Hand-over after the visit. The customer is a small firm that builds drones to order for survey offices, film crews and parcel operators. They want a coaxial X8 multirotor drone: four arms, with a rotor above and a rotor below each tip. They expect to sell 60 a year.

**Flight**
- Take-off at no more than 25 kg: 15 kg ready to fly, plus 10 kg of payload.
- 60 minutes of hover without payload. With the full 10 kg, 18 minutes with a fifth of the charge left.
- If one motor stops at full load, it must still land under control.
- Their chargers are for 44.4 V packs. Crews swap packs in the field and will put a full one beside a used one.

**Size and ground**
- Rotor sweep within 2.1 m across and 1.7 m fore and aft.
- It travels standing in a van, on 0.8 × 0.8 m of floor and under 1.35 m of height. One person sets it up in ten minutes; simple hand tools are allowed.
- It lands on fields and tracks, on dry days only. Allow for a 3 g landing at full mass, and keep the blades 200 mm off the ground.

**Payload**
- It hangs under the belly and needs 250 mm of height.
- Most of their payload frames have four M5 shoulder studs (6 mm shoulder, 10 mm head) on 112 × 36 mm, and must go on and off without tools. Older ones take four M4 screws on 75 × 75 mm.
- Cameras must be shielded from rotor vibration.
- Supply and data go through a five-pin M12 A-coded connector, at 44.4 V and up to 3 A.

**Money**
- Works cost aim is €14,000 without payload. Orders come singly and each buyer wants small changes, so there is no budget for series tooling.

How it is made, and by whom, is open.

**Design reasoning**

## What 25 kg asks of each corner

At 25 kg each pod carries 25 × 9.81 / 4 = 61 N in hover. I take 150 N as a pod's peak and 86 N for one rotor working alone; four pods give 600 N against 245 N of weight. A 3 g landing puts 25 × 9.81 × 3 / 4 = 184 N on each of four legs.

## Propellers: the hour against the footprint

Hover power falls as blade radius grows. With 29-inch propellers I estimate 1,350 W at 15 kg. Two 12-cell packs of 15 Ah hold 44.4 × 30 = 1,332 Wh, or 59 minutes. A 24-inch propeller would need about 1,350 × 29/24 = 1,630 W, or 49 minutes. I take 29 inches for the model; the check against the brief asks for 32.

| Per motor | Needed | Available |
|---|---|---|
| Hover, 25 kg | 3 × 61/150 = 1.2 N·m | 1.8 N·m rated |
| Peak | 3 N·m at 3,500 rpm | 3 N·m |
| Alone on its pod | 3 × 61/86 = 2.1 N·m | 3 N·m for a short time |

The motor is a bought 87 × 27 mm outrunner of 100 rpm per volt, driving directly. Dry-weather use lets it stay open for cooling.

## Keeping front and rear blades apart

The motors stand 1,112 mm apart in front, 1,060 mm behind and 746 mm fore and aft. Seen from above, front and rear discs miss each other by only about 10 mm.

| Option | Result |
|---|---|
| All arms level, spread further | Longer arms, more bending at the joint, lower arm frequency |
| Rear arms raised | Short arms; two pylons to make |

I raise the rear arms by 84 mm. The front pods lean inward by 4°.

## Folding for the van

| Fold | Result |
|---|---|
| Down | The front hinge is 365 mm up and the rotor axis 396 mm out: the pod meets the ground |
| Sideways | A front pod swings back to the rear arm's root |
| Up | Clear; the arm stands 5° past upright |

Upward it is, about a 5 mm pin 15 mm above the arm's axis.

The joint sees (150 − 12) × 0.396 = 55 N·m at peak, the 12 N being the weight of pod and arm. A latch 30 mm from the pin would carry 1.8 kN through its own play. Instead a threaded collar, M45 × 1.5, pulls both halves together. At 35 N·m and a friction of 0.2 it would hold only 57 N·m. Tightened to 50 N·m it gives 5.4 to 7.1 kN at a friction of 0.2 to 0.15. Over 15 mm that holds 81 to 107 N·m. Hand-tight is not enough, so the collar has holes for a pin spanner, which a torque wrench turns. A ball plunger clicks into 48 notches, and a sprung pawl holds the folded arm.

The four M4 screws behind each hinge root hold only about 4 × 3 kN × 0.15 × 16.6 mm = 30 N·m against turning. A 4 mm dowel therefore locks the root to its arm block, and could take the whole 50 N·m alone.

| At 50 N·m | Load | Stands |
|---|---|---|
| Hinge pin, pressed into both lugs | 7.1 kN × 10 mm / 8 = 8.9 N·m, or 720 MPa | about 1,500 MPa |
| Hinge bush | 7.1 kN / (5 × 10 mm) = 142 MPa | about 250 MPa at rest |
| Collar thread | 7.1 kN / 690 mm² = 10 MPa | over 200 MPa |
| Spanner hole | 50 N·m / 25 mm = 2 kN, or 222 MPa on 5 × 1.8 mm | about 500 MPa |
| Root dowel in the arm block | 50 N·m / 16.5 mm = 3 kN, or 126 MPa on 4 × 6 mm | about 270 MPa |

In the van the blades must stay 20° off the arms. A strap would draw the front ones in line with the arm, toward the satellite antennas. Four blade holders go in the box instead, one for each folded arm: combs cut from 50 mm polyethylene foam. The middle slot grips the tube 188 mm from the rotor axis. The outer two grip the blades, whose axis, a third of the chord behind the leading edge, lies 188 × tan 20° = 68 mm aside there. They end at the blades' near edges: about 24 mm aside for the upper blade, whose trailing edge is the near one, and 47 mm for the lower. These slots lie 70 mm above and below the tube; on the front arms 57 and 83 mm, for the pods' lean. The holders come off before flight, so the model doesn't show them.

The arm is a 35 × 31 mm carbon tube. Stress is low: 150 × 370 / 1,619 mm³ = 34 MPa. Stiffness decides. With the 1.24 kg of pod and arm all taken at its tip, the tube alone swings at about 65 Hz, and the rotors reach 58 turns a second.

## A frame that resists twist

Decks on spacers would leave little but the decks' own bending against twist between front and rear arms. I close the bay instead: lower and upper deck, two 6 mm side walls, two cross walls and a screwed belly hatch form a box 48 mm high. Each side wall runs on as one I-beam round a 16 mm knee up to the rear top deck.

Carbon plate would be lighter. Aluminium sheet is cheaper and takes pressed-in nuts, so the cost aim settles it.

## Legs and belly

The legs are 16 × 14 mm carbon tubes leaning 41°, with feet about 590 × 575 mm apart. At the socket's mouth a hard landing gives 184 × sin 41° × 371 mm = 45 N·m, or 270 MPa in the tube.

The payload plate hangs on four rubber mounts. Its keyholes take the M5 studs, which slide toward the nose until a sprung hook snaps behind one. The hook's pivot is in line with that keyhole, so the stud's push does not open it. Four pressed-in M4 nuts serve the older frames.

## Making sixty a year without tooling

| Pieces | Material | Process |
|---|---|---|
| Decks, hatch, payload plate, hook | 6061-T6 | laser |
| Bulkhead | 5052-H32 | laser, bent |
| Walls, arm blocks, pylons, pod clamps, motor plates, leg blocks and sockets | 6061-T6 | milled |
| Hinge roots, sleeves, collars | 7075-T6 | turned, milled |
| Pod cheeks, pawls, propeller plates | 7075-T6 | laser |
| Pawl and latch springs | stainless 304 | wound |
| Cable bushes | acetal | turned |
| Covers, nose tray, tail, battery tray, latch housing | PA12 | printed |
| Lead clamps | silicone | cut |
| Blade holders | polyethylene foam | cut |
| Boards | FR4 | etched, soldered |

Milled pockets have round corners for the cutter. The large printed shells are 1 to 1.2 mm thick, and metal sleeves in the printed ears take the screws' pull. Motors, controllers, propellers, tubes, packs, radios and autopilot are bought.

## Two packs, one bus, six leads through a hinge

Each pack feeds the bus through its own ideal diode, so a full pack cannot charge a used one and an empty socket is dead. Each controller has a 40 A fuse. Pulling both battery plugs isolates the craft.

Six leads run inside each arm: plus, minus and signal for two motors. They cross the hinge in two acetal bushes with rounded mouths. Two loose turns in the tube pay out the 30 mm that folding takes, and slit rubber clamps hold the leads at both ends.

## Building and opening it

1. Screw the walls to the lower deck; fit front leg blocks and sockets.
2. Build and wire each arm on the bench, where both ends of its cable way are open.
3. Fit the arms and rear leg sockets; lay leads through the cross walls while the bay is open.
4. Fit upper deck with power board, then bulkhead and top deck.
5. Plug in the motor feeds through the belly; close the hatch.
6. Add payload mount, tail, legs, avionics, nose, covers, propellers and packs.

For service, four screws release the payload mount and fourteen open the hatch.

## Check against the brief

| Target | Verdict |
|---|---|
| 25 kg with 10 kg payload | To be tested: estimated at 14.4 kg of pieces, 0.6 kg of leads and 10 kg, so nothing to spare. Each craft is weighed; if the first is over 15 kg, the frame must be lightened |
| 60 min without payload | Missed: 59 min to empty packs, 47 with a fifth left. It needs 32-inch propellers: 59 × 32/29 = 65 min to empty packs by estimate, to be tested in hover. Front and rear motors must then stand 76 mm further apart, torque be worked out again, and the propellers' added mass be saved on the frame |
| 18 min at full load | To be tested: 1,350 × (25/15)^1.5 = 2.9 kW, or 65 to 68 A; 24 Ah / 68 A = 21 min by estimate |
| One motor out | To be tested: 86 N available, or 86 × 29/32 = 78 N with 32-inch propellers, against 61 N, but above rated torque, so it must land at once |
| 44.4 V, mixed packs | Missed at peak load: neither pack charges the other, but a full one feeds the bus alone at first. Its 110 A plug suits the 68 A of hover, not peaks of up to 200 A. The autopilot must hold each pack to 110 A; by estimate that leaves a thrust of (110/68)^(2/3) = 1.4 times the weight, to be tested in flight |
| Sweep 2.1 × 1.7 m | Met: 1.86 × 1.48 m, or 1.94 × 1.64 m with 32-inch propellers |
| Van, 0.8 × 0.8 × 1.35 m | Met with the blade holders on: about 0.67 × 0.65 × 1.20 m with blades parked 20° off the arms, clear of the satellite antennas; 32-inch blades add at most 0.04 m each way |
| Set up in ten minutes | To be tested: four collars, each about seven turns and a spanner with a torque wrench, and four blade holders to take off |
| 3 g landing | Not shown: 270 MPa in the leg tubes if all four share it, but 540 MPa if two land first on a field. The bending strength of tube and socket must be worked out, then tested by a drop |
| Blades 200 mm up | Met: about 250 mm at the lowest front tip |
| 250 mm payload height | Met: 308 mm under the screw heads |
| Studs, M4 pattern, M12 at 3 A | Met: keyholes on 112 × 36 mm, 11 mm wide for the 10 mm heads and 6.2 mm for the 6 mm shoulders; M4 nuts on 75 × 75 mm; five-pin A-coded socket for 4 A, with a 4 A fuse |
| Camera vibration | Not shown: with rotors from 29 turns a second, the payload must swing on its mounts below 29/√2 = 20 Hz, or 17 Hz with the slower 32-inch propellers. The rubber's stiffness must be chosen for the lightest camera and tried in flight |
| No series tooling | Met: made pieces are cut, bent, machined, printed, wound or etched |
| €14,000 | Not costed: prices of bought units and made pieces must be added up before release. Aluminium decks, printed covers and bought drives serve it |

Weak spots that stay open:
- The body's twist (estimated 34 to 46 Hz) and the arms' swing (44 to 60 Hz with joints) overlap the rotors' range. Rotors are balanced to G 6.3, which by estimate keeps a pod's movement in resonance to 0.05 mm, and a ground vibration test must confirm this. If it shows more, the body's screwed joints and the arm joints must be made stiffer.
- The arm joint is only as strong as the crew tightens it. The collar needs grease and its 50 N·m by torque wrench before each flight; loaded hover alone puts (61 − 12) × 0.396 = 19 N·m on the joint and needs 19 × 50/81 = 12 N·m on the collar, which a hand may not reach. Hand-tight, the joint can open in hover, and surely at peak thrust. Nothing in the model bars a start with a loose collar yet: a sensor for the collar's pull, read by the autopilot before arming, has to be added.

The model below still lacks the collar sensors, the 32-inch propellers and the changes that these propellers bring. These must be settled before it is released.

design.py (build123d, millimetres) builds the pieces and their assembly, and ends with product, the parts list, where each made piece names the folder of its shop programs. Its other words: bodies: what moves as one, the first standing still; joins: how the copies of a body hold; joints: a tree, each at 0 in the pose drawn; stops: copies that meet at the end of a range; couples: gears, screws, belts and cables; followers: pushed along until they touch; springs: their two ends; cables: drawn only; order: each copy with the way it comes from, and how far; show: about six seconds of the product at work; carries: the load of its use; yearly: how many are made in a year; spec: the ratings, loads, sizes and flows of such a product; drives: what moves each axis; tools: tool points with their payload; balances: it walks, flies, swims or balances. Part 1 of 4:

FILE: design.py
"""Coaxial X8 multirotor of the 25 kg class. The nose points to -y, the craft's left is +x."""

import math
from functools import cache

from build123d import *


# Threads: pitch, clearance hole
PITCH = {3: 0.5, 4: 0.7, 5: 0.8}
CLEAR = {3: 3.4, 4: 4.5}
TAPPING_PILOT, INSERT_HOLE, LEAD_IN, SMALL_R, COUNTERSINK = 2.3, 4, 0.5, 3.2, 6.8
CLINCH = {3: (4.2, 6.3, 1.5), 4: (5.4, 7.9, 2)}  # self-clinching nuts and standoffs: hole, body, height
SPRING_PINS = {3: (0.6, 0.6, 0.36)}  # ISO 8752: wall, taper, slot
PIN_SPRING = 0.04
CONTACT_GRIP = 0.03

# Levels of the body
DECK_T, TOP_T, PANEL_T = 1.2, 1.5, 1
BLOCK, BLOCK_L = 48, 100
FRONT_Z, REAR_Z = 350, 434  # arm axes
FLOOR_Z, CEILING_Z = FRONT_Z - BLOCK / 2, FRONT_Z + BLOCK / 2  # the bay between lower and upper deck
BELLY_Z, DECK_Z = FLOOR_Z - DECK_T, CEILING_Z + DECK_T
TOP_Z = REAR_Z + BLOCK / 2
ROOF_Z = TOP_Z + TOP_T

# Decks and walls
DECK_X, DECK_R, DECK_PLAY, UPRIGHT_Y = 115, 4, 0.5, 70
CHIN = [(0, -197), (52, -197), (64, -215)]  # front edge of the lower deck
TONGUE = [(0, -198), (34, -198), (34, -225), (62, -225), (62, -212)]  # the upper deck reaches into the nose
FRONT_EAR, WAIST_Y = (-62, -20), -118  # where the decks leave a front arm block's two flanks, and meet the side wall
TAIL_X, TAIL_Y = 62, 218
# Decks, side walls, two cross walls and the screwed hatch close the bay to a box, which holds the front arms against the rear ones in twist.
# Each side wall is one I-beam from the front arm block, round the knee, up to the top deck.
WALL_X, WALL_T, WALL_FROM, WALL_TO = 110, 6, -145, 109.5
WALL_WEB, WALL_FLANGE, WALL_RIB, WALL_TAP, WALL_BOSS = 1.2, 2, 6, 8, 11
UPRIGHT_WEB, KNEE_R, KNEE_FLANGE = 2, 16, 14  # the beam's upper flange grows toward the knee
BEAM_SCREWS, UPRIGHT_SCREWS = (-140, -94, -48, -2, 44), (UPRIGHT_Y + WALL_RIB / 2, WALL_TO - WALL_RIB / 2)  # y
CROSS_YS, CROSS_SCREWS, CROSS_ENDS, CROSS_WEB = (-130.5, 61), (17, 53, 102), (15, 33), 1.5  # y; x; over the floor
CROSS_PASS, CROSS_GROMMET = (35, 24), (19, 25, 30)  # x and height; bore, hole and outside: an XT60 plug passes
CROSS_VENTS = {0: 24, 75: 30}  # x and diameter
BULKHEAD_SCREWS, BULKHEAD_TOPS, BULKHEAD_FLANGE, BULKHEAD_X = (72, 112), (25, 75), 12, 106  # over the floor; x
TRAY_YS, TRAY_EAR = (-62, 34), 10  # the packs' tray is screwed to the side walls
NOSE_SCREWS = [(64, -116), (-64, -116)]
SLEEVE, SLEEVE_HOLE, COVER_WASHER = (6, 3.2), 6.3, (9, 3.2, 0.8)  # a metal sleeve in each printed ear takes the screw's pull
HATCH_OPENING, HATCH_Y, HATCH_LAP, HATCH_ROWS = (96, 140, 4), -54, 4, 4  # its front screws go into the cross wall
TOP_SCREWS = [(96, 86), (-96, 86)]
TAIL_SCREWS = [(48, 204), (-48, 204)]
GROMMETS, TOP_GROMMET = [(26, -147), (-26, -147)], (0, 140)
GROMMET = (15, 20, 25)  # bore, hole, outside
TOP_WINDOW_AT, TOP_WINDOW = (33, 160), (32, 68, 14)  # lightening
DRAINS, DRAIN_Y, DRAIN_PITCH, DRAIN = 7, 180, 11, (56, 8)  # slots in the floor of the tail
TOP_LIP, TOP_EAR = 6, -25  # the top deck's front edge, and where its ears leave the arm blocks

# Arms; s runs outward from the face of the arm block, t across
FRONT_ROOT, FRONT_SWEEP = (164, -193), -21
REAR_ROOT, REAR_SWEEP = (174, 180), 32
ARM_L, FRONT_CANT = 420, 4
# The rotors hover at 29 to 37 turns a second. The body twists at 34 to 46 Hz, by how far its screwed fittings give, and the arms swing at 44 to 60 Hz.
# Each rotor is balanced to G 6.3, so that a pod moves 0.05 mm in resonance and puts 1 N m on its joint.
TUBE_D, TUBE_WALL, TUBE_S, TUBE_L = 35, 2, 50, 362
BLOCK_SCREWS = [(s, t) for s in (-3.5, -50, -96.5) for t in (-21, 21)]
BLOCK_WALL, BLOCK_FACE, BLOCK_END, BLOCK_BOSS, BLOCK_R, BLOCK_TAP, BLOCK_WINDOW = 1.8, 6, 2, 6, 4.2, 9, (30.4, 32)
PYLON_IN, PYLON_BACK, PYLON_OUT, PYLON_R, PYLON_TIP = -130, -106, -82, 48, 2
PYLON_H = REAR_Z - BLOCK / 2 - FLOOR_Z
PYLON_WALL, PYLON_TOP, PYLON_FOOT, PYLON_WEB, PYLON_NOTCH, PYLON_SEAT = 1.5, 4.5, 6, 1.5, 7, 3
PYLON_EYE, PYLON_EYE_AT = 13, [(-4, 12), (-4, -11)]  # lightening in the foot

# Slit rubber clamps that hold each motor's plus, minus and signal lead at both ends of an arm
LEAD_DS, LEAD_TS, LEAD_Z, GRIP_SPREAD, GRIP_STAGGER = (3.6, 3.6, 2), (4.2, 0, -3.4), 4.2, 1.8, (-4, 2, -4)
GRIP_T, GRIP_SQUEEZE, GRIP_SLIT = 4, 0.5, 0.5

# Folding joint under the collar
# The two halves bear on each other at two places only: the pin on top, and a land below LAND_Z. The collar pulls between them, on the axis.
HINGE_S, HINGE_Z, HINGE_PIN, HINGE_PIN_L, HINGE_BUSH, FOLD = 24, 15, 5, 20, 7, 95
PIN_PRESS, BUSH_PRESS, BUSH_PLAY = 0.02, 0.03, 0.03  # the bush is sold oversize and takes its size from the eye
LAND_Z, SET_BACK, LUG_R, LUG_ROOM, LUG_FILLET, LUG_SPOT = -15, 6.5, 5.7, 6, 2.6, 8
TONGUE_W, TONGUE_R, TONGUE_FLAT, FORK_W, FORK_DEPTH = 10, 5, 7.5, 10.2, 5.1
JOINT_D, JOINT_BORE, JOINT_PLAY, EDGE = 42.5, 20, 0.12, 0.8
ROOT_PILOT, ROOT_PILOT_L, ROOT_SEAT, ROOT_PATTERN, ROOT_TAP = 23, 2.5, 4.3, (23, 24), 9.5
ROOT_DOWEL, ROOT_DOWEL_L, ROOT_DOWEL_AT, DOWEL_PLAY = 4, 12, (0, 16.5), 0.03  # keeps the root from turning when the collar is tightened
ROOT_EYE, ROOT_EYES = (8, 14), [(16, 0), (-16, 0)]  # lightening, in the plane where bending leaves no stress
LINER_BORE, LINER_BACK, LINER_GAP, LINER_ROUND, LINER_FLANGE, LINER_PLAY, LINER_PRESS = 17.4, -8.5, 0.3, 0.8, (22.4, 1.5), 0.2, 0.1
ORING_BORE, ORING_CORD, GROOVE_D, GROOVE_FROM, GROOVE_W = 38, 2, 39.3, 42, 2.7
PLUG_L, PLUG_BORE, PLUG_STEP, BOND_GAP, CROSS_PIN, CROSS_PIN_S, TUBE_HOLE = 50, 27, 41.5, 0.3, 3, 85, 3.2

# A sprung pawl in the sleeve rides on a quadrant of the root and drops behind its end when the arm is folded; a finger on its trigger frees it.
# Sizes are from the hinge pin, along the arm and upward
QUADRANT_R, QUADRANT_END, QUADRANT_Y, QUADRANT_PLAY = 14, -10, 11.7, 0.3
PAWL_AT, PAWL_T, PAWL_R, PAWL_PIN, PAWL_PIN_L, PAWL_HOLE, PAWL_PLAY = (11.5, -16.5), 4, 3.3, 3, 10, 3.1, 0.2
PAWL_HEEL, PAWL_DROP, TRIGGER_GAP, TRIGGER_L, PAWL_SLOT = 4, 13, 0.6, 11, (13, -16)  # the slot's length and middle
PAWL_SPRING_Z, PAWL_SPRING_DEPTH, PAWL_SPRING_HOLE, PAWL_SPRING = -25.5, 10, 3.3, (3, 0.35, 15, 12)  # outside, wire, free length, coils

# The collar is a union nut, greased on thread and lip and tightened to 50 N m with a torque wrench on a pin spanner, DIN 1810 B 45-50. At a friction
# of 0.15 to 0.2 it pulls with 7.1 to 5.4 kN, 15 below the pin: the land stays shut up to 107 to 81 N m, against 20 N m in loaded hover and 55 N m at
# peak thrust.
SPANNER_HOLES, SPANNER_D, SPANNER_DEPTH, SPANNER_S = 4, 5, 1.8, 32
COLLAR_D, COLLAR_L, COLLAR_TAPER, COLLAR_NECK, COLLAR_RIM, COLLAR_BORE = 50, 60, 22, 43.5, (45, 2.5), 35.6
FLUTES, FLUTE_D, FLUTE_DEPTH, FLUTE_L = 16, 8, 0.6, 34
LOCK_D, LOCK_PITCH, LOCK_TO, LOCK_RELIEF, COLLAR_GAP, COLLAR_TURNS = 45, 1.5, 12, (13, 27), 0.5, 23  # M45 x 1.5
DETENT_R, DETENT_AT, NOTCHES, NOTCH_D = 23.6, 57, 48, 2  # a ball plunger in the block clicks into the collar's mouth
PLUNGER_D, PLUNGER_L, PLUNGER_BALL, PLUNGER_STROKE, PLUNGER_SLOT = 5, 12, 3, 0.9, (0.8, 0.9)

# Pods; x runs outward from the rotor axis
POD_W, POD_H, POD_IN, POD_OUT, CHEEK_T = 42, 78, -34, 24, 1.5
TUBE_END = TUBE_S + TUBE_L - ARM_L
CLAMP_L, CLAMP_H, CLAMP_BORE, CLAMP_TAP = 20, 48, TUBE_D + 0.1, 8
CLAMP_X = TUBE_END - CLAMP_L / 2
CLAMP_SCREWS, CLAMP_PINCHES = ([(CLAMP_X + x, z) for x in (-5, 5)] for z in (20.5, -20.5))  # into the clamp's back; across its slit
CLAMP_INDEX = (CLAMP_X, 0)  # its tip stands in a hole of the tube
CLAMP_EYE, CLAMP_EYES = 6, (33.6, 28.6)  # lightening
PLATE_T, PLATE_IN, PLATE_SCREWS = 6, -30, (-24, -2, 18)
PLATE_Z = (POD_H - PLATE_T) / 2
WIRE_X, WIRE_SLOT, PLATE_SLOT_X, PLATE_SLOT, PLATE_TAP = 1.5, (47, 9), -22.5, (16, 9), 9.5
EYE_X, EYE, SLANT_Z, SLANT_SLOT, SLANT = 15.5, (15, 9), 21, (13, 5.5), 50  # lightening in the bare end of a cheek
END_T, END_WINDOW = 3, (34, 58)

# Speed controllers, bought potted; y runs toward the controller's motor, z from the cheek
ESC_W, ESC_H, ESC_R, ESC_T, EAR_T, EAR_W, EAR_L = 38, 64, 4, 16, 2, 7, 34
ESC_X = PLATE_IN + ESC_W / 2
FIN_SLOTS, FIN_SLOT, FIN_PITCH, FIN_H = 7, 3, 4.5, 3
ESC_BRIDGE, ESC_GLAND, ESC_LEADS = (55, 2), (15, 7), (-4.2, -8.6, -12.4)  # it stands clear over the clamp's screws
PHASE_Y, PHASE_PITCH, PHASE_PLUG, PHASE_WALL, PHASE_IN, PHASE_MOUTH = 11, 6, (8, 21, 9), 1, 5, 3  # a keyed socket in its back

# Motors, bought; z from the mounting face
MOTOR_D, MOTOR_H, MOTOR_BOLTS, MOTOR_PILOT, PILOT_H = 87, 27, 25, 28, 1.5
FLANGE_D, FLANGE_T, VENTS, VENT_R, VENT_WEB = 84, 2, 8, (29.3, 39.5), 3.5
HUB_D, HUB_H, SPOKE_W, RIM_BORE, MOTOR_TAP, SHAFT_D = 26, 18, 7, 50, 9, 12
STATOR_D, STATOR_BORE, STATOR_Z, STACK, SLOTS, COIL_W, YOKE_D = 80, 54, 6, 10, 36, 3.6, 58
RING_BORE, RING_Z = 83, 3
BELL_Z, BELL_RIM, BELL_TOP, BELL_TOP_D, BELL_HUB, BELL_WALL = 19.5, 23.3, 24, 72, 32, 2
BELL_WINDOWS, BELL_WINDOW_R, BELL_SPOKE = 6, (18, 38), 5

# Propellers 29 x 9.5; seat: four M3 on a 23 circle, pilot 10
PROP_R, PROP_PITCH, PROP_HUB, PROP_T, PROP_PCD, PROP_PILOT, PROP_PILOT_L = 368, 241, 36, 9, 23, 10, 6
BLADE = [(15, 17, 7.5), (30, 30, 7.2), (50, 48, 6.2), (80, 66, 5.4), (120, 73, 5), (165, 67, 4.4), (215, 57, 3.8),
         (265, 47, 3.1), (310, 37, 2.5), (342, 28, 1.9), (360, 20, 1.4), (PROP_R, 12, 1)]  # radius, chord, thickness
ROOT_TWIST = {15: 0, 30: 10, 50: 24}
PROP_PLATE_D, PROP_PLATE_T = 32, 2
BLADE_ANGLES = [49, 45, -11, -8, -81, -86, -69, -63]
PARKED = [-20, 20, 20, -20]  # blades against their arm, before it folds
SENSES = [-1, 1, 1, -1, 1, -1, -1, 1]  # 1: anticlockwise from above

# Legs
LEG_D, LEG_WALL, LEG_L = 16, 1, 404
SOCKET_BORE = LEG_D + 0.1  # takes the tube as sold
LEG_LEAN, LEG_SPREAD, FRONT_LEG, REAR_LEG_S = 41, 41, (86, -86), -105
SOCKET_W, SOCKET_L, SOCKET_SEAT, SOCKET_EAR, SOCKET_EAR_L, SOCKET_FLANGE, SOCKET_T, SOCKET_BACK = 20, 52, 12, 18, 12, 40, 4, -21
SOCKET_SCREWS = [(x, y) for x in (-16, 8) for y in (-15.5, 15.5)]
PINCH, SLIT_W, SLIT_SAW, SLIT_AT = (46, -12.5), 1.5, 63, (57, -25)  # along and across the leg
SOCKET_GUSSET, SOCKET_FILLET, SOCKET_CORE = 16, 5.2, 13
COLUMN_D, COLUMN_WEB, COLUMN_TAP = 8, 1.6, 10
FOOT_D, FOOT_L, FOOT_R = 21, 30, 4

# Nose and tail
SHELL_T, COVER_T = 1.2, 1
NOSE_Y, NOSE_Z, RIM_SLOPE, LIP_H, NOSE_BACK = -288, 438, 27, 10, -124
RIM = [(0, NOSE_Y), (85, -272), (119, -192), (107, NOSE_BACK)]
BROW, PEAK, SHOULDER, FLANK_Z = (0, -196, 503), (0, -160, 511), (71, -160, 499), 437
JAW = [(0, -285, 428), (83, -269, 420), (0, -199, FLOOR_Z), (94, -193, FLOOR_Z), (117, -191, 380)]
WHIP_AT, WHIP_BOSS, WHIP_CONE, WHIP_Z, WHIP_D, WHIP_L = (80, -235), 38, 14, 307, 9, 142
POST_AT, POST_Z, POST_D, POST_H, POST_ARM, POST_EAR_H = (134, -189), 397, 19, 46, (106, -219), 10
# SMA bulkhead jacks, 1/4-36, each on its own lead: the hexagon sits in a pocket of the tray, washer and nut are outside, and the antenna screws on
# over the last 4.5 of the 7.1 that stay free
SMA_D, SMA_PITCH, SMA_L, SMA_GRIP, SMA_HOLE, SMA_SEAT = 6.35, 0.706, 11.4, 4.5, 6.5, 2
SMA_HEX, SMA_BARREL, SMA_POCKET, SMA_WASHER, SMA_NUT = (8, 2), (4, 6), 8.4, (10, 6.4, 0.5), (7.9, 1.8)
POST_RECESS, COAX_Z, COAX_HOLE = (12, 2.5), 380.5, 6  # the post's foot covers its nut; the lead's MMCX plug, 3.5 across, passes the hole
CHIN_SCREWS = [(x, -190) for x in (-39, -13, 13, 39)]
LUG_SCREWS = [(56, -219), (-56, -219)]
COVER_SCREWS, COVER_SEAT = [(52, -266), (-52, -266)], 426
SHELF_X, SHELF_Y, SHELF_Z, SHELF_T = 51, -207, 410, 2
MODULE, MODULE_PITCH = (26, 27, 11), 34
NOSE_MODULES, REAR_MODULES = [(36, -229), (-36, -229), (0, -229)], [(0, 184), (0, 104)]
HOOD = [(0, 68), (106, 68), (124, 124), (100, 163), (59, 215), (0, 215)]
HOOD_LEAN, HOOD_H, HOOD_FALL = 36, 36, 5
TAIL_FROM, BUTTON_Z = -90, 425
LOUVRES, LOUVRE_Z, LOUVRE_PITCH, LOUVRE = 6, 370, 9, (70, 3.5)

# Packs and boards
PACK, PACK_Y, FLANGE, TRAY_T, TRAY_RIM, TRAY_PLAY = (176, 62, 122), -14, 3, 4, 22, 1.5
PACK_Z = DECK_Z + TRAY_T
TRAY_GRID, TRAY_WINDOW = (28, 56, 6, 2), (19, 48, 5)  # pitches and counts
STRAP_W, STRAP_T, STRAP_X, STRAP_GROOVE, BUCKLE, BUCKLE_Y = 20, 1.2, -2, 1.5, (26, 34, 8), 18
# Battery connector: two cut corners key it; the pack's contacts are sunk in the plug, the craft's pins in the socket's shroud
PLUGS, PLUG_POLES, PLUG_BODY, PLUG_KEY, PLUG_SCREWS = [(-20, -102), (12, -102)], 11, (14, 26), 4, 34
PLUG_H, PLUG_IN, SHROUD_T, POLE_D, POLE_SUNK, POLE_RIB = 18, 12, 1.5, 7, 2, 1.2
POWER_BOARD, POWER_Y, POWER_HOLES, STANDOFF_L = (104, 132, 2), -52, (96, 124), 6
CARRIER, CARRIER_Y, CARRIER_HOLES, CARRIER_POST = (96, 64, 1.6), -186, (86, 54), (6, 3, 10)
AUTOPILOT, AUTOPILOT_Y = (38, 38, 22), -186
POWER_Z, CARRIER_Z = DECK_Z - STANDOFF_L, DECK_Z + CARRIER_POST[2]  # the power board hangs with its parts downward, toward the hatch
FEED_X, FEED_PITCH, FEED_PIN_HOLE, FEED_PLUG_H = 43, 7.2, 4.5, 22  # XT60 sockets with their plugs in
ESC_PAD_X, ESC_PAD_Y = (FEED_X, FEED_X - FEED_PITCH), (-60, -74, -18, -4)  # plus and minus; front upper, front lower, rear upper, rear lower
PACK_WIRE_HOLE = 4.6
POWER_PORTS = {"5V A": (24, -46), "5V B": (-24, -46), "payload": (17, 6)}
SIGNAL_X, SIGNAL_Y = (33, 25.5, 18, 10.5), -160  # a plug for each controller, in the order of the feeds
CARRIER_PORTS = {"5V A": (40, -174), "5V B": (-40, -174), "compass": (40, -186), "traffic": (-40, -186),
                 "button": (40, -198), "payload": (-40, -198), "radio left": (27, -198), "radio right": (-27, -198), "GNSS": (27, -186),
                 **{f"ESC {m + 1}": ((-1) ** (m // 2) * SIGNAL_X[2 * (m // 4) + m % 2], SIGNAL_Y) for m in range(8)}}
PORT_H, BOARD_R, BOARD_HOLE = 4.5, 3, 3.2
RAIL_VOLTS = 5.4  # at the regulators, so that the avionics get 5 V behind the leads and the joining diodes

# Payload mount
PAYLOAD_PLATE, PAYLOAD_Y, PAYLOAD_HOLES, ISOLATOR_SPAN = (176, 92, 3), 38, 75, (158, 72)
ISOLATOR_D, ISOLATOR_HOLE, ISOLATOR_H, ISOLATOR_ABOVE, HANGER_D = 18, 14, 20, 7, 8
PAYLOAD_SOCKET, PAYLOAD_CAP = (0, 128), (15, 5, 6)  # the cap: diameter, head, thread
PAYLOAD_WINDOW, KEYHOLES, KEYHOLE_D, KEYHOLE_W, KEYHOLE_L = (84, 50, 12), (112, 36), 11, 6.2, 18
PAYLOAD_NOTCH = (40, 48, 8)  # lightening between the isolators
PAYLOAD_Z = FLOOR_Z + ISOLATOR_ABOVE - ISOLATOR_H

# Payload latch: a sprung hook that snaps behind the front left stud, x and y from its pivot
HOOK_T, HOOK_ARM, HOOK_THROAT, HOOK_TOOTH, HOOK_RAMP, HOOK_BACK, HOOK_HUB, HOOK_SWING = 4, 13.5, 10.6, 1.5, 8.5, 13, 16, 23
HOOK_TAIL, HOOK_TAIL_AT = (44, 7), -60
LATCH_PIVOT, LATCH_PLAY, LATCH_H, LATCH_W, LATCH_POST = 8, 0.25, 6.5, 9, (11, 4)
SPRING_R, SPRING_AT, SPRING_D, SPRING_WIRE, SPRING_L, SPRING_FREE, SPRING_COILS = 25, 116, 4, 0.5, 23, 28, 19

# Arming button
BUTTON_BARREL = 12  # barrel thread, major diameter
BUTTON_HEAD = 14  # head diameter
BUTTON_HEAD_H = 1.5  # head height
BUTTON_BUTTON = 9  # button diameter
BUTTON_RAISE = 0.3  # how far the button stands above the head
BUTTON_TRAVEL = 1.5  # button travel
BUTTON_THREAD_L = 12  # threaded length behind the panel's front
BUTTON_DEPTH = 18  # depth behind the panel's front, without the tabs
BUTTON_TABS = [[-3, 0], [3, 0], [0, -2.5], [0, 2.5]]  # tabs' places, x and y
BUTTON_TAB_L = 5  # tab length
BUTTON_NUT = 14  # nut across flats
BUTTON_PANEL = 2  # panel thickness for which the nut is drawn
BUTTON_RING = 11  # diameter of the light ring

# Payload socket, M12 A-coded in an M16 x 1.5 housing
M12_SPOTS = [(1.945, 1.945), (-1.945, 1.945), (-1.945, -1.945), (1.945, -1.945), (0, 0)]  # contacts' places, x and y
M12_PIND = 1  # pin diameter of the plug
M12_KEYS = [90]
M12_RIBS = []
M12_KEYW = 0.9
M12_MATE = 12  # inner thread, which takes the screw of a cable plug with pins, pitch 1 mm
M12_CORE = 8.4  # insert diameter
M12_DEEP = 9  # depth of the room for the plug
M12_THREAD = 16  # thread in the panel
M12_FACE = 4  # front end above the seat
M12_TAIL = 15  # housing behind the seat
M12_CUP = 4  # length of the solder ends
M12_L = 23  # length overall
M12_FLANGE = 20  # flange diameter
M12_FZ = 0  # where the flange begins
M12_FT = 4  # flange thickness
M12_NUT = 19  # nut across flats
M12_NZ = -5  # where the nut begins
M12_NUTT = 3  # nut thickness

UP = (Align.CENTER, Align.CENTER, Align.MIN)
DOWN = (Align.CENTER, Align.CENTER, Align.MAX)
FLIP = Rot(180, 0, 0)


def sin(degrees):
    return math.sin(math.radians(degrees))


def cos(degrees):
    return math.cos(math.radians(degrees))


def tan(degrees):
    return math.tan(math.radians(degrees))


def pair(x, y, z, heading):
    """A place on the left side and its twin on the right."""
    return [Pos(x, y, z) * Rot(Z=heading), Pos(-x, y, z) * Rot(Z=180 - heading)]


def point(frame, x=0, y=0, z=0):
    return tuple(round(v, 3) for v in (frame * Pos(x, y, z)).position)


def way(frame, x=0, y=0, z=0):
    return tuple(round(v, 6) for v in (frame * Pos(x, y, z)).position - frame.position)


def plan(frame, x, y):
    return point(frame, x, y)[:2]


def twins(x, y):
    return [(x, y), (-x, y)]


def grid(width, length, y=0):
    return [(i * width / 2, y + j * length / 2) for i in (-1, 1) for j in (-1, 1)]


def circle(count, diameter, start=0):
    return [(diameter / 2 * cos(start + 360 / count * k), diameter / 2 * sin(start + 360 / count * k)) for k in range(count)]


def both_sides(half):
    """A whole outline from its left half, which begins and ends on the middle."""
    return half[1:-1] + [(-x, y) for x, y in reversed(half[1:-1])]


# Front left, front right, rear left, rear right; on each pod the upper motor comes first.
ARM_NAMES = ["front left", "front right", "rear left", "rear right"]
HEADINGS = [FRONT_SWEEP, 180 - FRONT_SWEEP, REAR_SWEEP, 180 - REAR_SWEEP]
ARMS = pair(*FRONT_ROOT, FRONT_Z, FRONT_SWEEP) + pair(*REAR_ROOT, REAR_Z, REAR_SWEEP)
TIPS = [arm * Pos(ARM_L, 0, 0) for arm in ARMS]
PODS = [tip * Rot(Y=-cant) for tip, cant in zip(TIPS, (FRONT_CANT, FRONT_CANT, 0, 0))]
HALVES = [pod * turn for pod in PODS for turn in (Rot(), FLIP)]
MOTORS = [half * Pos(0, 0, POD_H / 2) for half in HALVES]
ROTORS = [motor * Rot(Z=(BLADE_ANGLES[m] - HEADINGS[m // 2]) * (-1) ** m) for m, motor in enumerate(MOTORS)]
PROPS = [rotor * (Pos(0, 0, MOTOR_H + PROP_T) * FLIP if m % 2 else Pos(0, 0, MOTOR_H)) for m, rotor in enumerate(ROTORS)]
SIDEWAYS = Rot(X=90)  # z of a piece points to -y of its frame
ESCS = [half * Pos(0, -POD_W / 2 - CHEEK_T, 0) * SIDEWAYS for half in HALVES]
SOCKETS = pair(*FRONT_LEG, BELLY_Z, -LEG_SPREAD) + pair(*plan(ARMS[2], REAR_LEG_S, 0), BELLY_Z, LEG_SPREAD)
DOWN_LEG = Rot(Y=180 - LEG_LEAN)  # z of a piece points down the leg
LEG_REACH = FOOT_R + (BELLY_Z - FOOT_R - (FOOT_D / 2 - FOOT_R) * sin(LEG_LEAN)) / cos(LEG_LEAN)


# ---------------------------------------------------------------- shared shapes

def turned(outline, axis=Axis.Z):
    """A body of revolution from (radius, place along the axis) corners."""
    with BuildPart() as body:
        with BuildSketch(Plane.XZ):
            Polygon(*(outline if axis == Axis.Z else [(along, r) for r, along in outline]), align=None)
        revolve(axis=axis)
    return body.part


def lead_in(d):
    """The chamfer at the mouth of a bore that goes down from z = 0."""
    return turned([(0, 0), (d / 2 + LEAD_IN, 0), (d / 2, -LEAD_IN), (0, -LEAD_IN)])


def sectors(count, radii, web, corner):
    """Windows between straight spokes, the first of which lies on x."""
    with BuildSketch() as windows:
        Circle(radii[1])
        Circle(radii[0], mode=Mode.SUBTRACT)
        with PolarLocations(radii[1], count):
            Rectangle(2 * radii[1], web, mode=Mode.SUBTRACT)
        fillet(windows.vertices(), corner)
    return windows.sketch


def sharp(sketch):
    """The vertices at which a sketch's outline turns a corner."""
    def turns(vertex):
        a, b = [edge.tangent_at(end) for edge in sketch.edges() for end in (0, 1) if (edge @ end - Vector(vertex)).length < 1e-5]
        return abs(a.dot(b)) < 0.9999

    return [vertex for vertex in sketch.vertices() if turns(vertex)]


def facet(a, b, c, inside):
    """The plane through three corners, as a point and the normal that looks away from a point inside."""
    a, b, c = Vector(a), Vector(b), Vector(c)
    normal = (b - a).cross(c - a).normalized()
    return a, normal if normal.dot(a - Vector(inside)) > 0 else -normal


def leaning(a, b, z, lean=0):
    """A wall that rises from an edge of an anticlockwise outline and leans inward."""
    out = Vector(b[1] - a[1], a[0] - b[0]).normalized()
    return Vector(*a, z), out * cos(lean) + Vector(0, 0, sin(lean))


def faceted(facets, inset=0, ends=()):
    """The body inside the facets and their mirror images, each moved in by inset."""
    with BuildPart() as body:
        with Locations((0, 0, DECK_Z)):
            Box(400, 800, 400)
        for at, normal in [(at - normal * inset, normal) for at, normal in facets] + list(ends):
            for side in (1, -1) if abs(normal.X) > 1e-6 else (1,):
                split(bisect_by=Plane((side * at.X, at.Y, at.Z), z_dir=(side * normal.X, normal.Y, normal.Z)), keep=Keep.BOTTOM)
    return body.part


# ---------------------------------------------------------------- decks and walls

def block_screws(arms):
    return [plan(arm, s, t) for arm in arms for s, t in BLOCK_SCREWS]


def socket_screws(sockets):
    return [plan(socket, x, y) for socket in sockets for x, y in SOCKET_SCREWS]


def ear(arm, s=0):
    """The two corners of a deck over an arm block."""
    return [plan(arm, s, -BLOCK / 2), plan(arm, s, BLOCK / 2)]


def plug_screws():
    return [(x, y + side * PLUG_SCREWS / 2) for x, y in PLUGS for side in (-1, 1)]


def module_screws(modules):
    return [(x, y + side * MODULE_PITCH / 2) for x, y in modules for side in (-1, 1)]


def wall_screws(places):
    return [xy for y in places for xy in twins(WALL_X, y)]


def cross_screws(rows, places=CROSS_SCREWS):
    return [xy for y in rows for x in places for xy in twins(x, y)]


def deck(half, holes, openings, thickness=DECK_T):
    """A deck from half its outline, its round holes by diameter, and its openings."""
    with BuildPart() as plate:
        with BuildSketch() as outline:
            Polygon(*both_sides(half), align=None)
            fillet(outline.vertices(), DECK_R)
            for diameter, places in holes.items():
                with Locations(*places):
                    Circle(diameter / 2, mode=Mode.SUBTRACT)
            add(openings, mode=Mode.SUBTRACT)
        extrude(amount=thickness)
    return plate.part


ISOLATORS, POWER_POSTS = grid(*ISOLATOR_SPAN, PAYLOAD_Y), grid(*POWER_HOLES, POWER_Y)
TRAY_SCREWS = wall_screws(TRAY_YS)
WAIST = [plan(ARMS[0], FRONT_EAR[1], BLOCK / 2), (DECK_X, WAIST_Y)]
WALL_H, WALL_IN, CROSS_X = TOP_Z - FLOOR_Z, WALL_X - WALL_T / 2 - DECK_PLAY, WALL_X - WALL_T / 2
HATCH_YS = [CROSS_YS[0] + 2 * (HATCH_Y - CROSS_YS[0]) * k / HATCH_ROWS for k in range(HATCH_ROWS + 1)]
HATCH_NUTS = cross_screws(HATCH_YS[1:-1], CROSS_SCREWS[1:2]) + cross_screws(HATCH_YS[-1:], CROSS_SCREWS[:2])
HATCH_SCREWS = cross_screws(HATCH_YS[:1], CROSS_SCREWS[:2]) + HATCH_NUTS
FLOOR_SCREWS = wall_screws(BEAM_SCREWS + UPRIGHT_SCREWS) + cross_screws(CROSS_YS[:1], CROSS_SCREWS[2:]) + cross_screws(CROSS_YS[1:])
BULKHEAD_NUTS = cross_screws([UPRIGHT_Y + BULKHEAD_FLANGE - 5], BULKHEAD_TOPS)


@cache
def make_lower_deck():
    half = [*CHIN, *ear(ARMS[0]), *WAIST, (DECK_X, TOP_SCREWS[0][1]),
            *ear(ARMS[2], PYLON_OUT + 3), (TAIL_X, TAIL_Y), (0, TAIL_Y)]
    holes = {CLEAR[4]: socket_screws(SOCKETS),
             CLEAR[3]: block_screws(ARMS[:2]) + TAIL_SCREWS + CHIN_SCREWS + wall_screws(BEAM_SCREWS + UPRIGHT_SCREWS) + cross_screws(CROSS_YS),
             CLINCH[3][0]: HATCH_NUTS, ISOLATOR_HOLE: ISOLATORS, M12_THREAD + 0.2: [PAYLOAD_SOCKET]}
    with BuildSketch() as openings:
        with Locations((0, HATCH_Y)):
            RectangleRounded(*HATCH_OPENING)
        with Locations((0, DRAIN_Y)):
            with GridLocations(DRAIN_PITCH, 0, DRAINS, 1):
                SlotOverall(*DRAIN, rotation=90)
    return deck(half, holes, openings.sketch)


@cache
def make_belly_hatch():
    with BuildPart() as hatch:
        with BuildSketch():
            with Locations((0, HATCH_Y)):
                RectangleRounded(2 * (CROSS_SCREWS[1] + HATCH_LAP), HATCH_YS[-1] - HATCH_YS[0] + 2 * HATCH_LAP, HATCH_LAP)
            with Locations(*HATCH_SCREWS):
                Circle(CLEAR[3] / 2, mode=Mode.SUBTRACT)
        extrude(amount=PANEL_T)
    return hatch.part


def keyed(grow=0):
    """The battery connector's outline, with two corners cut at its minus pole."""
    with BuildSketch() as outline:
        Rectangle(*PLUG_BODY)
        chamfer(outline.vertices().group_by(Axis.Y)[-1], PLUG_KEY)
        if grow:
            offset(amount=grow, kind=Kind.INTERSECTION)
        fillet(outline.vertices(), 2 + grow)
    return outline.sketch


@cache
def make_upper_deck():
    knee, back = UPRIGHT_Y - KNEE_R - DECK_R, UPRIGHT_Y - PANEL_T - DECK_PLAY
    half = [*TONGUE, plan(ARMS[0], FRONT_EAR[0], -BLOCK / 2), *ear(ARMS[0]), *WAIST, (DECK_X, knee), (WALL_IN, knee), (WALL_IN, back), (0, back)]
    holes = {CLEAR[4]: socket_screws(SOCKETS[:2]), CLINCH[3][0]: POWER_POSTS + NOSE_SCREWS, GROMMET[1]: GROMMETS,
             CLEAR[3]: block_screws(ARMS[:2]) + LUG_SCREWS + plug_screws() + grid(*CARRIER_HOLES, CARRIER_Y) + wall_screws(BEAM_SCREWS + TRAY_YS)
             + cross_screws(CROSS_YS)}
    socket = keyed(DECK_PLAY)
    with BuildSketch() as openings:
        with Locations(*PLUGS):
            add(socket)
    return deck(half, holes, openings.sketch)


@cache
def make_top_deck():
    front = UPRIGHT_Y - TOP_LIP
    half = [(0, front), (DECK_X, front), (DECK_X, UPRIGHT_SCREWS[0]), plan(ARMS[2], TOP_EAR, -BLOCK / 2), *ear(ARMS[2]),
            plan(ARMS[2], TOP_EAR, BLOCK / 2), (TAIL_X, TAIL_Y), (0, TAIL_Y)]
    holes = {GROMMET[1]: [TOP_GROMMET], CLINCH[3][0]: TOP_SCREWS,
             CLEAR[3]: block_screws(ARMS[2:]) + TAIL_SCREWS + BULKHEAD_NUTS + module_screws(REAR_MODULES) + wall_screws(UPRIGHT_SCREWS)}
    with BuildSketch() as openings:
        with Locations(*twins(*TOP_WINDOW_AT)):
            RectangleRounded(*TOP_WINDOW)
    return deck(half, holes, openings.sketch, TOP_T)


def wall_outline():
    """A side wall laid flat: x is the craft's y, and y the height over the floor."""
    with BuildSketch() as outline:
        Polygon((WALL_FROM, 0), (WALL_TO, 0), (WALL_TO, WALL_H), (UPRIGHT_Y, WALL_H), (UPRIGHT_Y, BLOCK), (WALL_FROM, BLOCK), align=None)
        fillet(outline.vertices().sort_by_distance((UPRIGHT_Y, BLOCK, 0))[0], KNEE_R)
    return outline.sketch


def on_edges(places, height):
    """Threads in a wall's lower and upper edge."""
    return [Pos(x, 0) * Rot(X=90) for x in places] + [Pos(x, height) * Rot(X=-90) for x in places]


def bays(inside, threads):
    """What is milled out of a wall: its inside, less a boss round each thread."""
    with BuildSketch() as pockets:
        add(inside)
        for thread in threads:
            with Locations(plan(thread, 0, 0)):
                SlotOverall(2 * WALL_BOSS, WALL_RIB, rotation=90, mode=Mode.SUBTRACT)
        fillet(sharp(pockets), SMALL_R)
    return pockets.sketch


BEAM_THREADS = on_edges(BEAM_SCREWS, BLOCK) + on_edges(TRAY_YS, BLOCK)[len(TRAY_YS):]
WALL_THREADS = BEAM_THREADS + on_edges(UPRIGHT_SCREWS, WALL_H) + [Pos(UPRIGHT_Y, y) * Rot(Y=-90) for y in BULKHEAD_SCREWS]
WALL_HOLES = [(y, z) for y in CROSS_YS for z in CROSS_ENDS]
CROSS_TOPS = [x for x, _ in cross_screws([0])]
CROSS_THREADS = on_edges(CROSS_TOPS, BLOCK) + [Pos(side * CROSS_X, z) * Rot(Y=side * 90) for side in (1, -1) for z in CROSS_ENDS]


def beam_pocket():
    front, rear = CROSS_YS[0] + WALL_RIB / 2, CROSS_YS[1] - WALL_RIB / 2
    with BuildSketch() as inside:
        Polygon((front, WALL_FLANGE), (rear, WALL_FLANGE), (rear, BLOCK - KNEE_FLANGE), (TRAY_YS[-1] - WALL_RIB, BLOCK - KNEE_FLANGE),
                (BEAM_SCREWS[-2], BLOCK - WALL_FLANGE), (front, BLOCK - WALL_FLANGE), align=None)
    return bays(inside.sketch, BEAM_THREADS)


def upright_pocket():
    with BuildSketch() as pocket:
        with Locations((sum(UPRIGHT_SCREWS) / 2, WALL_H / 2)):
            Rectangle(WALL_TO - UPRIGHT_Y - 2 * WALL_RIB, WALL_H - 2 * WALL_FLANGE)
        with Locations(*[(UPRIGHT_Y + WALL_RIB, y) for y in BULKHEAD_SCREWS]):
            Circle(WALL_BOSS - WALL_RIB, mode=Mode.SUBTRACT)
        fillet(sharp(pocket), SMALL_R)
    return pocket.sketch


@cache
def make_side_wall():
    with BuildPart() as wall:
        extrude(wall_outline(), amount=WALL_T / 2, both=True)
        for pocket, web in ((beam_pocket(), WALL_WEB), (upright_pocket(), UPRIGHT_WEB)):
            for side in (1, -1):
                extrude(Pos(0, 0, side * web / 2) * pocket, amount=WALL_T, dir=(0, 0, side), mode=Mode.SUBTRACT)
        with Locations(*WALL_HOLES):
            Hole(CLEAR[3] / 2)
        with Locations(*WALL_THREADS):
            add(tapped_hole(3, WALL_TAP), mode=Mode.SUBTRACT)
    return wall.part


def cross_pocket():
    with BuildSketch() as inside:
        with Locations((0, BLOCK / 2)):
            Rectangle(2 * (CROSS_X - WALL_BOSS), BLOCK - 2 * WALL_FLANGE)
    return bays(inside.sketch, on_edges(CROSS_TOPS[:4], BLOCK))


@cache
def make_cross_wall():
    """Laid flat, its web below: x is the craft's, and y the height over the floor."""
    with BuildPart() as wall:
        Box(2 * CROSS_X, BLOCK, WALL_T, align=(Align.CENTER, Align.MIN, Align.CENTER))
        extrude(Pos(0, 0, CROSS_WEB - WALL_T / 2) * cross_pocket(), amount=WALL_T, dir=(0, 0, 1), mode=Mode.SUBTRACT)
        with Locations(*twins(*CROSS_PASS)):
            Hole(CROSS_GROMMET[1] / 2)
        for x, d in CROSS_VENTS.items():
            with Locations(*twins(x, BLOCK / 2)):
                Hole(d / 2)
        with Locations(*CROSS_THREADS):
            add(tapped_hole(3, WALL_TAP), mode=Mode.SUBTRACT)
    return wall.part


BULKHEAD_EARS = (BLOCK + KNEE_R + DECK_PLAY, WALL_H - 2 * FLANGE)  # over the floor


@cache
def make_bulkhead():
    """A Z behind the packs, screwed to the rear cross wall, to both uprights and to the top deck; z is the height over the floor."""
    low, web = BLOCK + DECK_T + PANEL_T / 2, UPRIGHT_Y - PANEL_T / 2
    with BuildPart() as plate:
        with BuildSketch(Plane.YZ):
            with BuildLine() as middle:
                FilletPolyline((UPRIGHT_Y - PANEL_T - BULKHEAD_FLANGE, low), (web, low), (web, WALL_H - PANEL_T / 2),
                               (UPRIGHT_Y + BULKHEAD_FLANGE, WALL_H - PANEL_T / 2), radius=1.5 * PANEL_T)
            trace(middle.line, PANEL_T)
        extrude(amount=BULKHEAD_X, both=True)
        with BuildSketch(Plane.XZ.offset(-UPRIGHT_Y)):
            with Locations((0, sum(BULKHEAD_EARS) / 2)):
                RectangleRounded(2 * DECK_X, BULKHEAD_EARS[1] - BULKHEAD_EARS[0], PANEL_T)
            with Locations(*wall_screws(BULKHEAD_SCREWS)):
                Circle(CLEAR[3] / 2, mode=Mode.SUBTRACT)
        extrude(amount=PANEL_T)
        with Locations(*cross_screws(CROSS_YS[1:])):
            Hole(CLEAR[3] / 2)
        with Locations(*BULKHEAD_NUTS):
            Hole(CLINCH[3][0] / 2)
    return plate.part


def tapped_hole(d, depth):
    """A blind thread down from z = 0, with its core hole three pitches deeper."""
    core, deep = (d - PITCH[d]) / 2, depth + 3 * PITCH[d]
    return turned([(0, 0), (d / 2, 0), (d / 2, -depth), (core, -depth), (core, -deep), (0, -deep - core / tan(70))])


# ---------------------------------------------------------------- arm roots and folding joints

ROOT_SCREWS, NOTCH_PLACES = grid(*ROOT_PATTERN), circle(NOTCHES, 2 * DETENT_R, DETENT_AT)
DETENT, FLUTE_PLACES = NOTCH_PLACES[0], circle(FLUTES, COLLAR_D - 2 * FLUTE_DEPTH + FLUTE_D, DETENT_AT + 180 / NOTCHES)


@cache
def make_arm_block():
    with BuildSketch() as room:
        with Locations(((BLOCK_END - BLOCK_L - BLOCK_FACE) / 2, 0)):
            Rectangle(BLOCK_L - BLOCK_END - BLOCK_FACE, BLOCK - 2 * BLOCK_WALL)
        with Locations(*BLOCK_SCREWS[2:]):
            Circle(BLOCK_BOSS / 2, mode=Mode.SUBTRACT)
        fillet(sharp(room), BLOCK_R)
    with BuildPart() as block:
        Box(BLOCK_L, BLOCK, BLOCK, align=(Align.MAX, Align.CENTER, Align.CENTER))
        extrude(room.sketch, amount=BLOCK, both=True, mode=Mode.SUBTRACT)
        with Locations(*[turn * Pos(s, t, BLOCK / 2) for turn in (Rot(), FLIP) for s, t in BLOCK_SCREWS]):
            add(tapped_hole(3, BLOCK_TAP), mode=Mode.SUBTRACT)
        with BuildSketch(Plane.YZ):
            Circle(JOINT_BORE / 2)
            with Locations(*ROOT_SCREWS):
                Circle(CLEAR[4] / 2)
            with Locations(ROOT_DOWEL_AT):
                Circle((ROOT_DOWEL + DOWEL_PLAY) / 2)
        extrude(amount=-BLOCK_FACE, mode=Mode.SUBTRACT)
        with BuildSketch(Plane.YZ):
            Circle(ROOT_PILOT / 2)
        extrude(amount=-ROOT_SEAT, mode=Mode.SUBTRACT)
        add(lead_in(ROOT_PILOT).rotate(Axis.Y, 90), mode=Mode.SUBTRACT)
        with BuildSketch(Plane.YZ):
            with Locations(DETENT):
                Circle(PLUNGER_D / 2)
        extrude(amount=-PLUNGER_L, mode=Mode.SUBTRACT)
        with BuildSketch(Plane.YZ.offset(-BLOCK_L)):  # cables and the driver come in here
            RectangleRounded(*BLOCK_WINDOW, SMALL_R)
        extrude(amount=BLOCK_END + BLOCK_R, mode=Mode.SUBTRACT)
    return block.part


def pylon_profile(wall=0, top=0, foot=0):
    """The side of a pylon, or with walls its pocket; y = 0 is the underside of the arm block, which its tip closes."""
    tip = PYLON_OUT + PYLON_R if wall else -LEAD_IN
    with BuildSketch() as side:
        Polygon((PYLON_IN + wall, foot - PYLON_H), (tip, foot - PYLON_H), (tip, -top), (PYLON_BACK + wall, -top), (PYLON_IN + wall, 3 * PYLON_FOOT - PYLON_H),
                align=None)
        with Locations((PYLON_OUT - wall, wall - PYLON_TIP)):
            RectangleRounded(2 * PYLON_H, 2 * PYLON_H, PYLON_R + wall, align=(Align.MIN, Align.MAX), mode=Mode.SUBTRACT)
        if wall:
            fillet(sharp(side), BLOCK_R)
    return side.sketch


def pylon_pocket():
    return pylon_profile(PYLON_WALL, PYLON_TOP, PYLON_FOOT)


def pylon_notch():
    """A flat seat in the curve for the head of a middle screw."""
    with BuildSketch() as notch:
        with Locations((BLOCK_SCREWS[2][0] - PYLON_NOTCH / 2 - BLOCK_R, -PYLON_SEAT)):
            RectangleRounded(3 * PYLON_NOTCH, 2 * PYLON_NOTCH, BLOCK_R, align=(Align.MIN, Align.MAX))
    return notch.sketch


PYLON_SOLE = Pos(REAR_LEG_S, 0) * Rot(Z=LEG_SPREAD - REAR_SWEEP)  # the leg socket stands turned against the arm
PYLON_FEET, PYLON_EYES = [plan(PYLON_SOLE, x, y) for x, y in SOCKET_SCREWS], [plan(PYLON_SOLE, x, y) for x, y in PYLON_EYE_AT]


@cache
def make_left_pylon():
    with BuildPart() as post:
        extrude(Plane.XZ * pylon_profile(), amount=BLOCK / 2, both=True)
        for side in (1, -1):
            extrude(Plane.XZ.offset(side * PYLON_WEB / 2) * pylon_pocket(), amount=side * BLOCK, mode=Mode.SUBTRACT)
            extrude(Plane.XZ.offset(side * BLOCK / 2) * pylon_notch(), amount=-side * PYLON_NOTCH, mode=Mode.SUBTRACT)
        with Locations(*BLOCK_SCREWS):  # the last pair runs on through the foot, for the key
            Hole(CLEAR[3] / 2)
        with Locations(*[(x, y, -PYLON_H) for x, y in PYLON_FEET]):
            Cylinder(2, PYLON_FOOT + 1, align=UP, mode=Mode.SUBTRACT)
        with Locations(*[(x, y, -PYLON_H) for x, y in PYLON_EYES]):
            Cylinder(PYLON_EYE / 2, PYLON_FOOT + 1, align=UP, mode=Mode.SUBTRACT)
    return post.part


@cache
def make_right_pylon():
    with BuildPart() as post:
        add(mirror(make_left_pylon(), Plane.XZ, mode=Mode.PRIVATE))
    return post.part


HINGE = Plane((HINGE_S, 0, HINGE_Z), x_dir=(1, 0, 0), z_dir=(0, -1, 0))  # sketches of the joint are drawn about its pin
PAWL_Y, PAWL_FLOOR = QUADRANT_Y + PAWL_T / 2, PAWL_AT[0] + PAWL_R * cos(PAWL_DROP) + PAWL_HEEL * sin(PAWL_DROP)


def polar(radius, angle):
    return radius * cos(angle), radius * sin(angle)


def lug_waste():
    """What is milled off the root: all in front of the land and the lugs."""
    far, land = JOINT_D, LAND_Z - HINGE_Z
    with BuildSketch() as waste:
        Polygon((0, -far), (far, -far), (far, far), (-FORK_DEPTH, far), (-FORK_DEPTH, 0), (-SET_BACK, 0), (-SET_BACK, land), (0, land), align=None)
        with Locations((LUG_R, 0)):
            SlotOverall(far, 2 * LUG_R, align=(Align.MAX, Align.CENTER), mode=Mode.SUBTRACT)
        fillet([v for v in sharp(waste) if v.X < 0 and v.Y < far], BLOCK_R)
    return waste.sketch


def quadrant_waste():
    """What is milled off the root on the pawl's side."""
    far = JOINT_D
    with BuildSketch() as waste:
        with Locations((-SET_BACK, 0)):
            Rectangle(2 * far, 2 * far, align=(Align.MIN, Align.CENTER))
        with BuildSketch(mode=Mode.PRIVATE) as quadrant:
            Circle(QUADRANT_R)
            Polygon((0, 0), polar(far, QUADRANT_END), (far, far), (0, far), align=None, mode=Mode.SUBTRACT)
        add(quadrant.sketch, mode=Mode.SUBTRACT)
        Circle(LUG_R, mode=Mode.SUBTRACT)
        fillet([v for v in sharp(waste) if v.X < QUADRANT_R / 2 and -far < v.Y < 0], LUG_FILLET)
        fillet([v for v in sharp(waste) if v.X < 0 < v.Y < far], LUG_FILLET)
    return waste.sketch


def flank_waste(radius):
    """What is milled off the sleeve beside its tongue: room for a lug or the quadrant, and for the root's back when the arm is folded."""
    far, touch = JOINT_D, polar(radius, 90 - FOLD)
    with BuildSketch() as waste:
        Polygon((-far, -far), (0, -far), (0, 0), touch, Vector(touch) + polar(far, 180 - FOLD), (-far, far), align=None)
        Circle(radius)
    return waste.sketch


def tongue_waste():
    """The flat on the tongue's back meets the floor of the fork when the arm is folded."""
    far, back = JOINT_D, 180 - FOLD + math.degrees(math.atan2(FORK_DEPTH - TONGUE_R, JOINT_D / 2 - HINGE_Z))
    start = Vector(polar(TONGUE_R, back))
    end = start + polar(TONGUE_FLAT + LUG_FILLET, back - 90)
    with BuildSketch() as waste:
        Polygon((-far, -far), (0, -far), (0, 0), start, end, end + (0, far), (-far, far), align=None)
        Circle(TONGUE_R, mode=Mode.SUBTRACT)
        fillet([v for v in sharp(waste) if -1 < v.X and abs(v.Y) < TONGUE_W], LUG_FILLET)
    return waste.sketch


ROOT_OUTLINE = [(ROOT_PILOT / 2 - 0.52, -ROOT_PILOT_L), (ROOT_PILOT / 2 - 0.02, 0.5 - ROOT_PILOT_L), (ROOT_PILOT / 2 - 0.02, 0), (LOCK_D / 2 - EDGE, 0),
                (LOCK_D / 2, EDGE), (LOCK_D / 2, LOCK_TO - (LOCK_D - JOINT_D) / 2), (JOINT_D / 2, LOCK_TO), (JOINT_D / 2, HINGE_S + QUADRANT_R + 0.5)]

def fork_slot():
    """Seen along the arm; it runs from the cable way out through the top."""
    with BuildSketch() as slot:
        RectangleRounded(FORK_W, JOINT_D / 2 + FORK_W, BLOCK_R, align=(Align.CENTER, Align.MIN))
    return slot.sketch


@cache
def make_hinge_root():
    with BuildPart() as root:
        add(turned([(JOINT_BORE / 2, -ROOT_PILOT_L), *ROOT_OUTLINE, (JOINT_BORE / 2, ROOT_OUTLINE[-1][1])], Axis.X))
        extrude(HINGE.offset(QUADRANT_Y) * lug_waste(), amount=JOINT_D, dir=(0, 1, 0), mode=Mode.SUBTRACT)
        extrude(HINGE.offset(QUADRANT_Y) * quadrant_waste(), amount=JOINT_D, dir=(0, -1, 0), mode=Mode.SUBTRACT)
        extrude(Plane.YZ.offset(HINGE_S - FORK_DEPTH) * fork_slot(), amount=JOINT_D, mode=Mode.SUBTRACT)
        with Locations(HINGE.offset(-HINGE_PIN_L / 2)):
            Hole((HINGE_PIN - PIN_PRESS) / 2)
            Cylinder(LUG_SPOT / 2, JOINT_D, align=DOWN, mode=Mode.SUBTRACT)
        with Locations(*[Pos(0, y, z) * Rot(Y=-90) for y, z in ROOT_SCREWS]):
            add(tapped_hole(4, ROOT_TAP), mode=Mode.SUBTRACT)
        with Locations(Pos(0, *ROOT_DOWEL_AT) * Rot(Y=90)):
            Cylinder((ROOT_DOWEL - PIN_PRESS) / 2, ROOT_DOWEL_L + 2, mode=Mode.SUBTRACT)
        with BuildSketch(Plane.YZ):
            with Locations(*ROOT_EYES):
                Circle(ROOT_EYE[0] / 2)
        extrude(amount=ROOT_EYE[1], mode=Mode.SUBTRACT)
    return root.part


def bush_outline(d, mouth, flange, back):
    """From the mouth at the joint's face, over a flange, to the far end."""
    out = math.copysign(0.3, back - mouth)
    shank = [(d / 2 - 0.3, mouth), (d / 2, mouth + out), (d / 2, flange[0]), (LINER_FLANGE[0] / 2, flange[0]), (LINER_FLANGE[0] / 2, flange[1])]
    return shank + ([(d / 2, flange[1]), (d / 2, back - out), (d / 2 - 0.3, back)] if back != flange[1] else [])


def bush(outline):
    """Two acetal bushes meet at the joint's face, so that the leads slide and bend over rounded plastic only."""
    with BuildPart() as liner:
        add(turned([(LINER_BORE / 2, outline[0][1]), *outline, (LINER_BORE / 2, outline[-1][1])], Axis.X))
        fillet(liner.edges().filter_by(GeomType.CIRCLE).filter_by(lambda edge: abs(edge.radius - LINER_BORE / 2) < 1e-6), LINER_ROUND)
    return liner.part


# The root's bush has its flange captive between the root's pilot and the floor of its seat; the sleeve's is pressed in up to its flange.
LINER_RIB = [(side * LINER_FLANGE[1] - ROOT_PILOT_L - ROOT_SEAT) / 2 for side in (1, -1)]
ROOT_BUSH = bush_outline(JOINT_BORE - LINER_PLAY, HINGE_S - LINER_GAP, LINER_RIB, LINER_BACK)
SLEEVE_BUSH = bush_outline(JOINT_BORE + LINER_PRESS, HINGE_S + LINER_GAP, (PLUG_STEP, PLUG_STEP + LINER_FLANGE[1]), PLUG_STEP + LINER_FLANGE[1])


@cache
def make_cable_bush():
    return bush(ROOT_BUSH)


@cache
def make_sleeve_bush():
    return bush(SLEEVE_BUSH)


PLUG_D, PLUG_END = TUBE_D - 2 * TUBE_WALL - BOND_GAP, TUBE_S + PLUG_L
SLEEVE_OUTLINE = [(JOINT_D / 2, HINGE_S - TONGUE_R - 0.5), (JOINT_D / 2, TUBE_S - EDGE), (JOINT_D / 2 - EDGE, TUBE_S), (PLUG_D / 2, TUBE_S),
                  (PLUG_D / 2, PLUG_END - LEAD_IN), (PLUG_D / 2 - LEAD_IN, PLUG_END)]
SLEEVE_BORE = [(PLUG_BORE / 2 + EDGE, PLUG_END), (PLUG_BORE / 2, PLUG_END - 2 * EDGE), (PLUG_BORE / 2, PLUG_STEP), (JOINT_BORE / 2 + LEAD_IN, PLUG_STEP),
               (JOINT_BORE / 2, PLUG_STEP - LEAD_IN), (JOINT_BORE / 2, SLEEVE_OUTLINE[0][1])]


def pawl_slot():
    """Seen along the arm."""
    with BuildSketch() as slot:
        with Locations((-PAWL_Y, HINGE_Z + PAWL_SLOT[1])):
            SlotOverall(PAWL_SLOT[0], PAWL_T + 2 * PAWL_PLAY, rotation=90)
    return slot.sketch


PAWL_PIVOT = HINGE.location * Pos(*PAWL_AT, PAWL_Y)
PAWL_SPRING_SEAT = Pos(HINGE_S + PAWL_SPRING_DEPTH, -PAWL_Y, HINGE_Z + PAWL_SPRING_Z) * Rot(Y=-90)


@cache
def make_hinge_sleeve():
    with BuildPart() as sleeve:
        add(turned(SLEEVE_OUTLINE + SLEEVE_BORE, Axis.X))
        add(turned([(GROOVE_D / 2, GROOVE_FROM), (JOINT_D, GROOVE_FROM), (JOINT_D, GROOVE_FROM + GROOVE_W), (GROOVE_D / 2, GROOVE_FROM + GROOVE_W)], Axis.X),
            mode=Mode.SUBTRACT)
        extrude(HINGE * tongue_waste(), amount=JOINT_D, both=True, mode=Mode.SUBTRACT)
        for side in (1, -1):
            for y, radius in ((TONGUE_W / 2, LUG_ROOM), (QUADRANT_Y - PAWL_PLAY, QUADRANT_R + QUADRANT_PLAY)):
                extrude(HINGE.offset(side * y) * flank_waste(radius), amount=JOINT_D, dir=(0, -side, 0), mode=Mode.SUBTRACT)
        extrude(Plane.YZ.offset(HINGE_S) * pawl_slot(), amount=PAWL_FLOOR, mode=Mode.SUBTRACT)
        with Locations(HINGE):
            Hole(HINGE_BUSH / 2)
        with Locations(PAWL_PIVOT):
            Cylinder((PAWL_PIN - PIN_PRESS) / 2, JOINT_BORE, mode=Mode.SUBTRACT)
        with Locations(PAWL_SPRING_SEAT):
            Cylinder(PAWL_SPRING_HOLE / 2, PAWL_SPRING_DEPTH, align=UP, mode=Mode.SUBTRACT)
        with Locations(Pos(CROSS_PIN_S, 0, 0) * SIDEWAYS):
            Hole(CROSS_PIN / 2)
    return sleeve.part


@cache
def make_fold_pawl():
    """Drawn about its pivot, lying on the quadrant. It is a strut: the arm's weight pushes along it, a little on the side that draws it in."""
    x, y = PAWL_AT
    end = Vector(polar(QUADRANT_R, QUADRANT_END - FOLD)) - (x, y)
    nose, back, face = end.length - QUADRANT_PLAY, -QUADRANT_R - y, -x - TRIGGER_GAP
    with BuildPart() as pawl:
        with BuildSketch():
            with BuildLine():
                edge = Polyline((-nose, 0), (-nose, -TRIGGER_L), (face, -TRIGGER_L), (face, -PAWL_R), (0, -PAWL_R), (0, back), (-math.sqrt(nose ** 2 - back ** 2), back))
                RadiusArc(edge @ 0, edge @ 1, nose)
            make_face()
            Circle(PAWL_R)
            Rectangle(PAWL_R, PAWL_HEEL, align=Align.MIN)  # the heel stops the drop
            Circle(PAWL_HOLE / 2, mode=Mode.SUBTRACT)
        extrude(amount=PAWL_T / 2, both=True)
    return pawl.part


SEAT_D, RELIEF_D, RIM_S = JOINT_D + JOINT_PLAY, LOCK_D + 0.2, COLLAR_L - COLLAR_RIM[1]
COLLAR_OUTLINE = [(COLLAR_D / 2 - 0.3, COLLAR_GAP), (COLLAR_D / 2, COLLAR_GAP + 0.3), (COLLAR_D / 2, COLLAR_L - COLLAR_TAPER), (COLLAR_NECK / 2, RIM_S - 2),
                  (COLLAR_NECK / 2, RIM_S), (COLLAR_RIM[0] / 2, RIM_S), (COLLAR_RIM[0] / 2, COLLAR_L - LEAD_IN), (COLLAR_RIM[0] / 2 - LEAD_IN, COLLAR_L)]
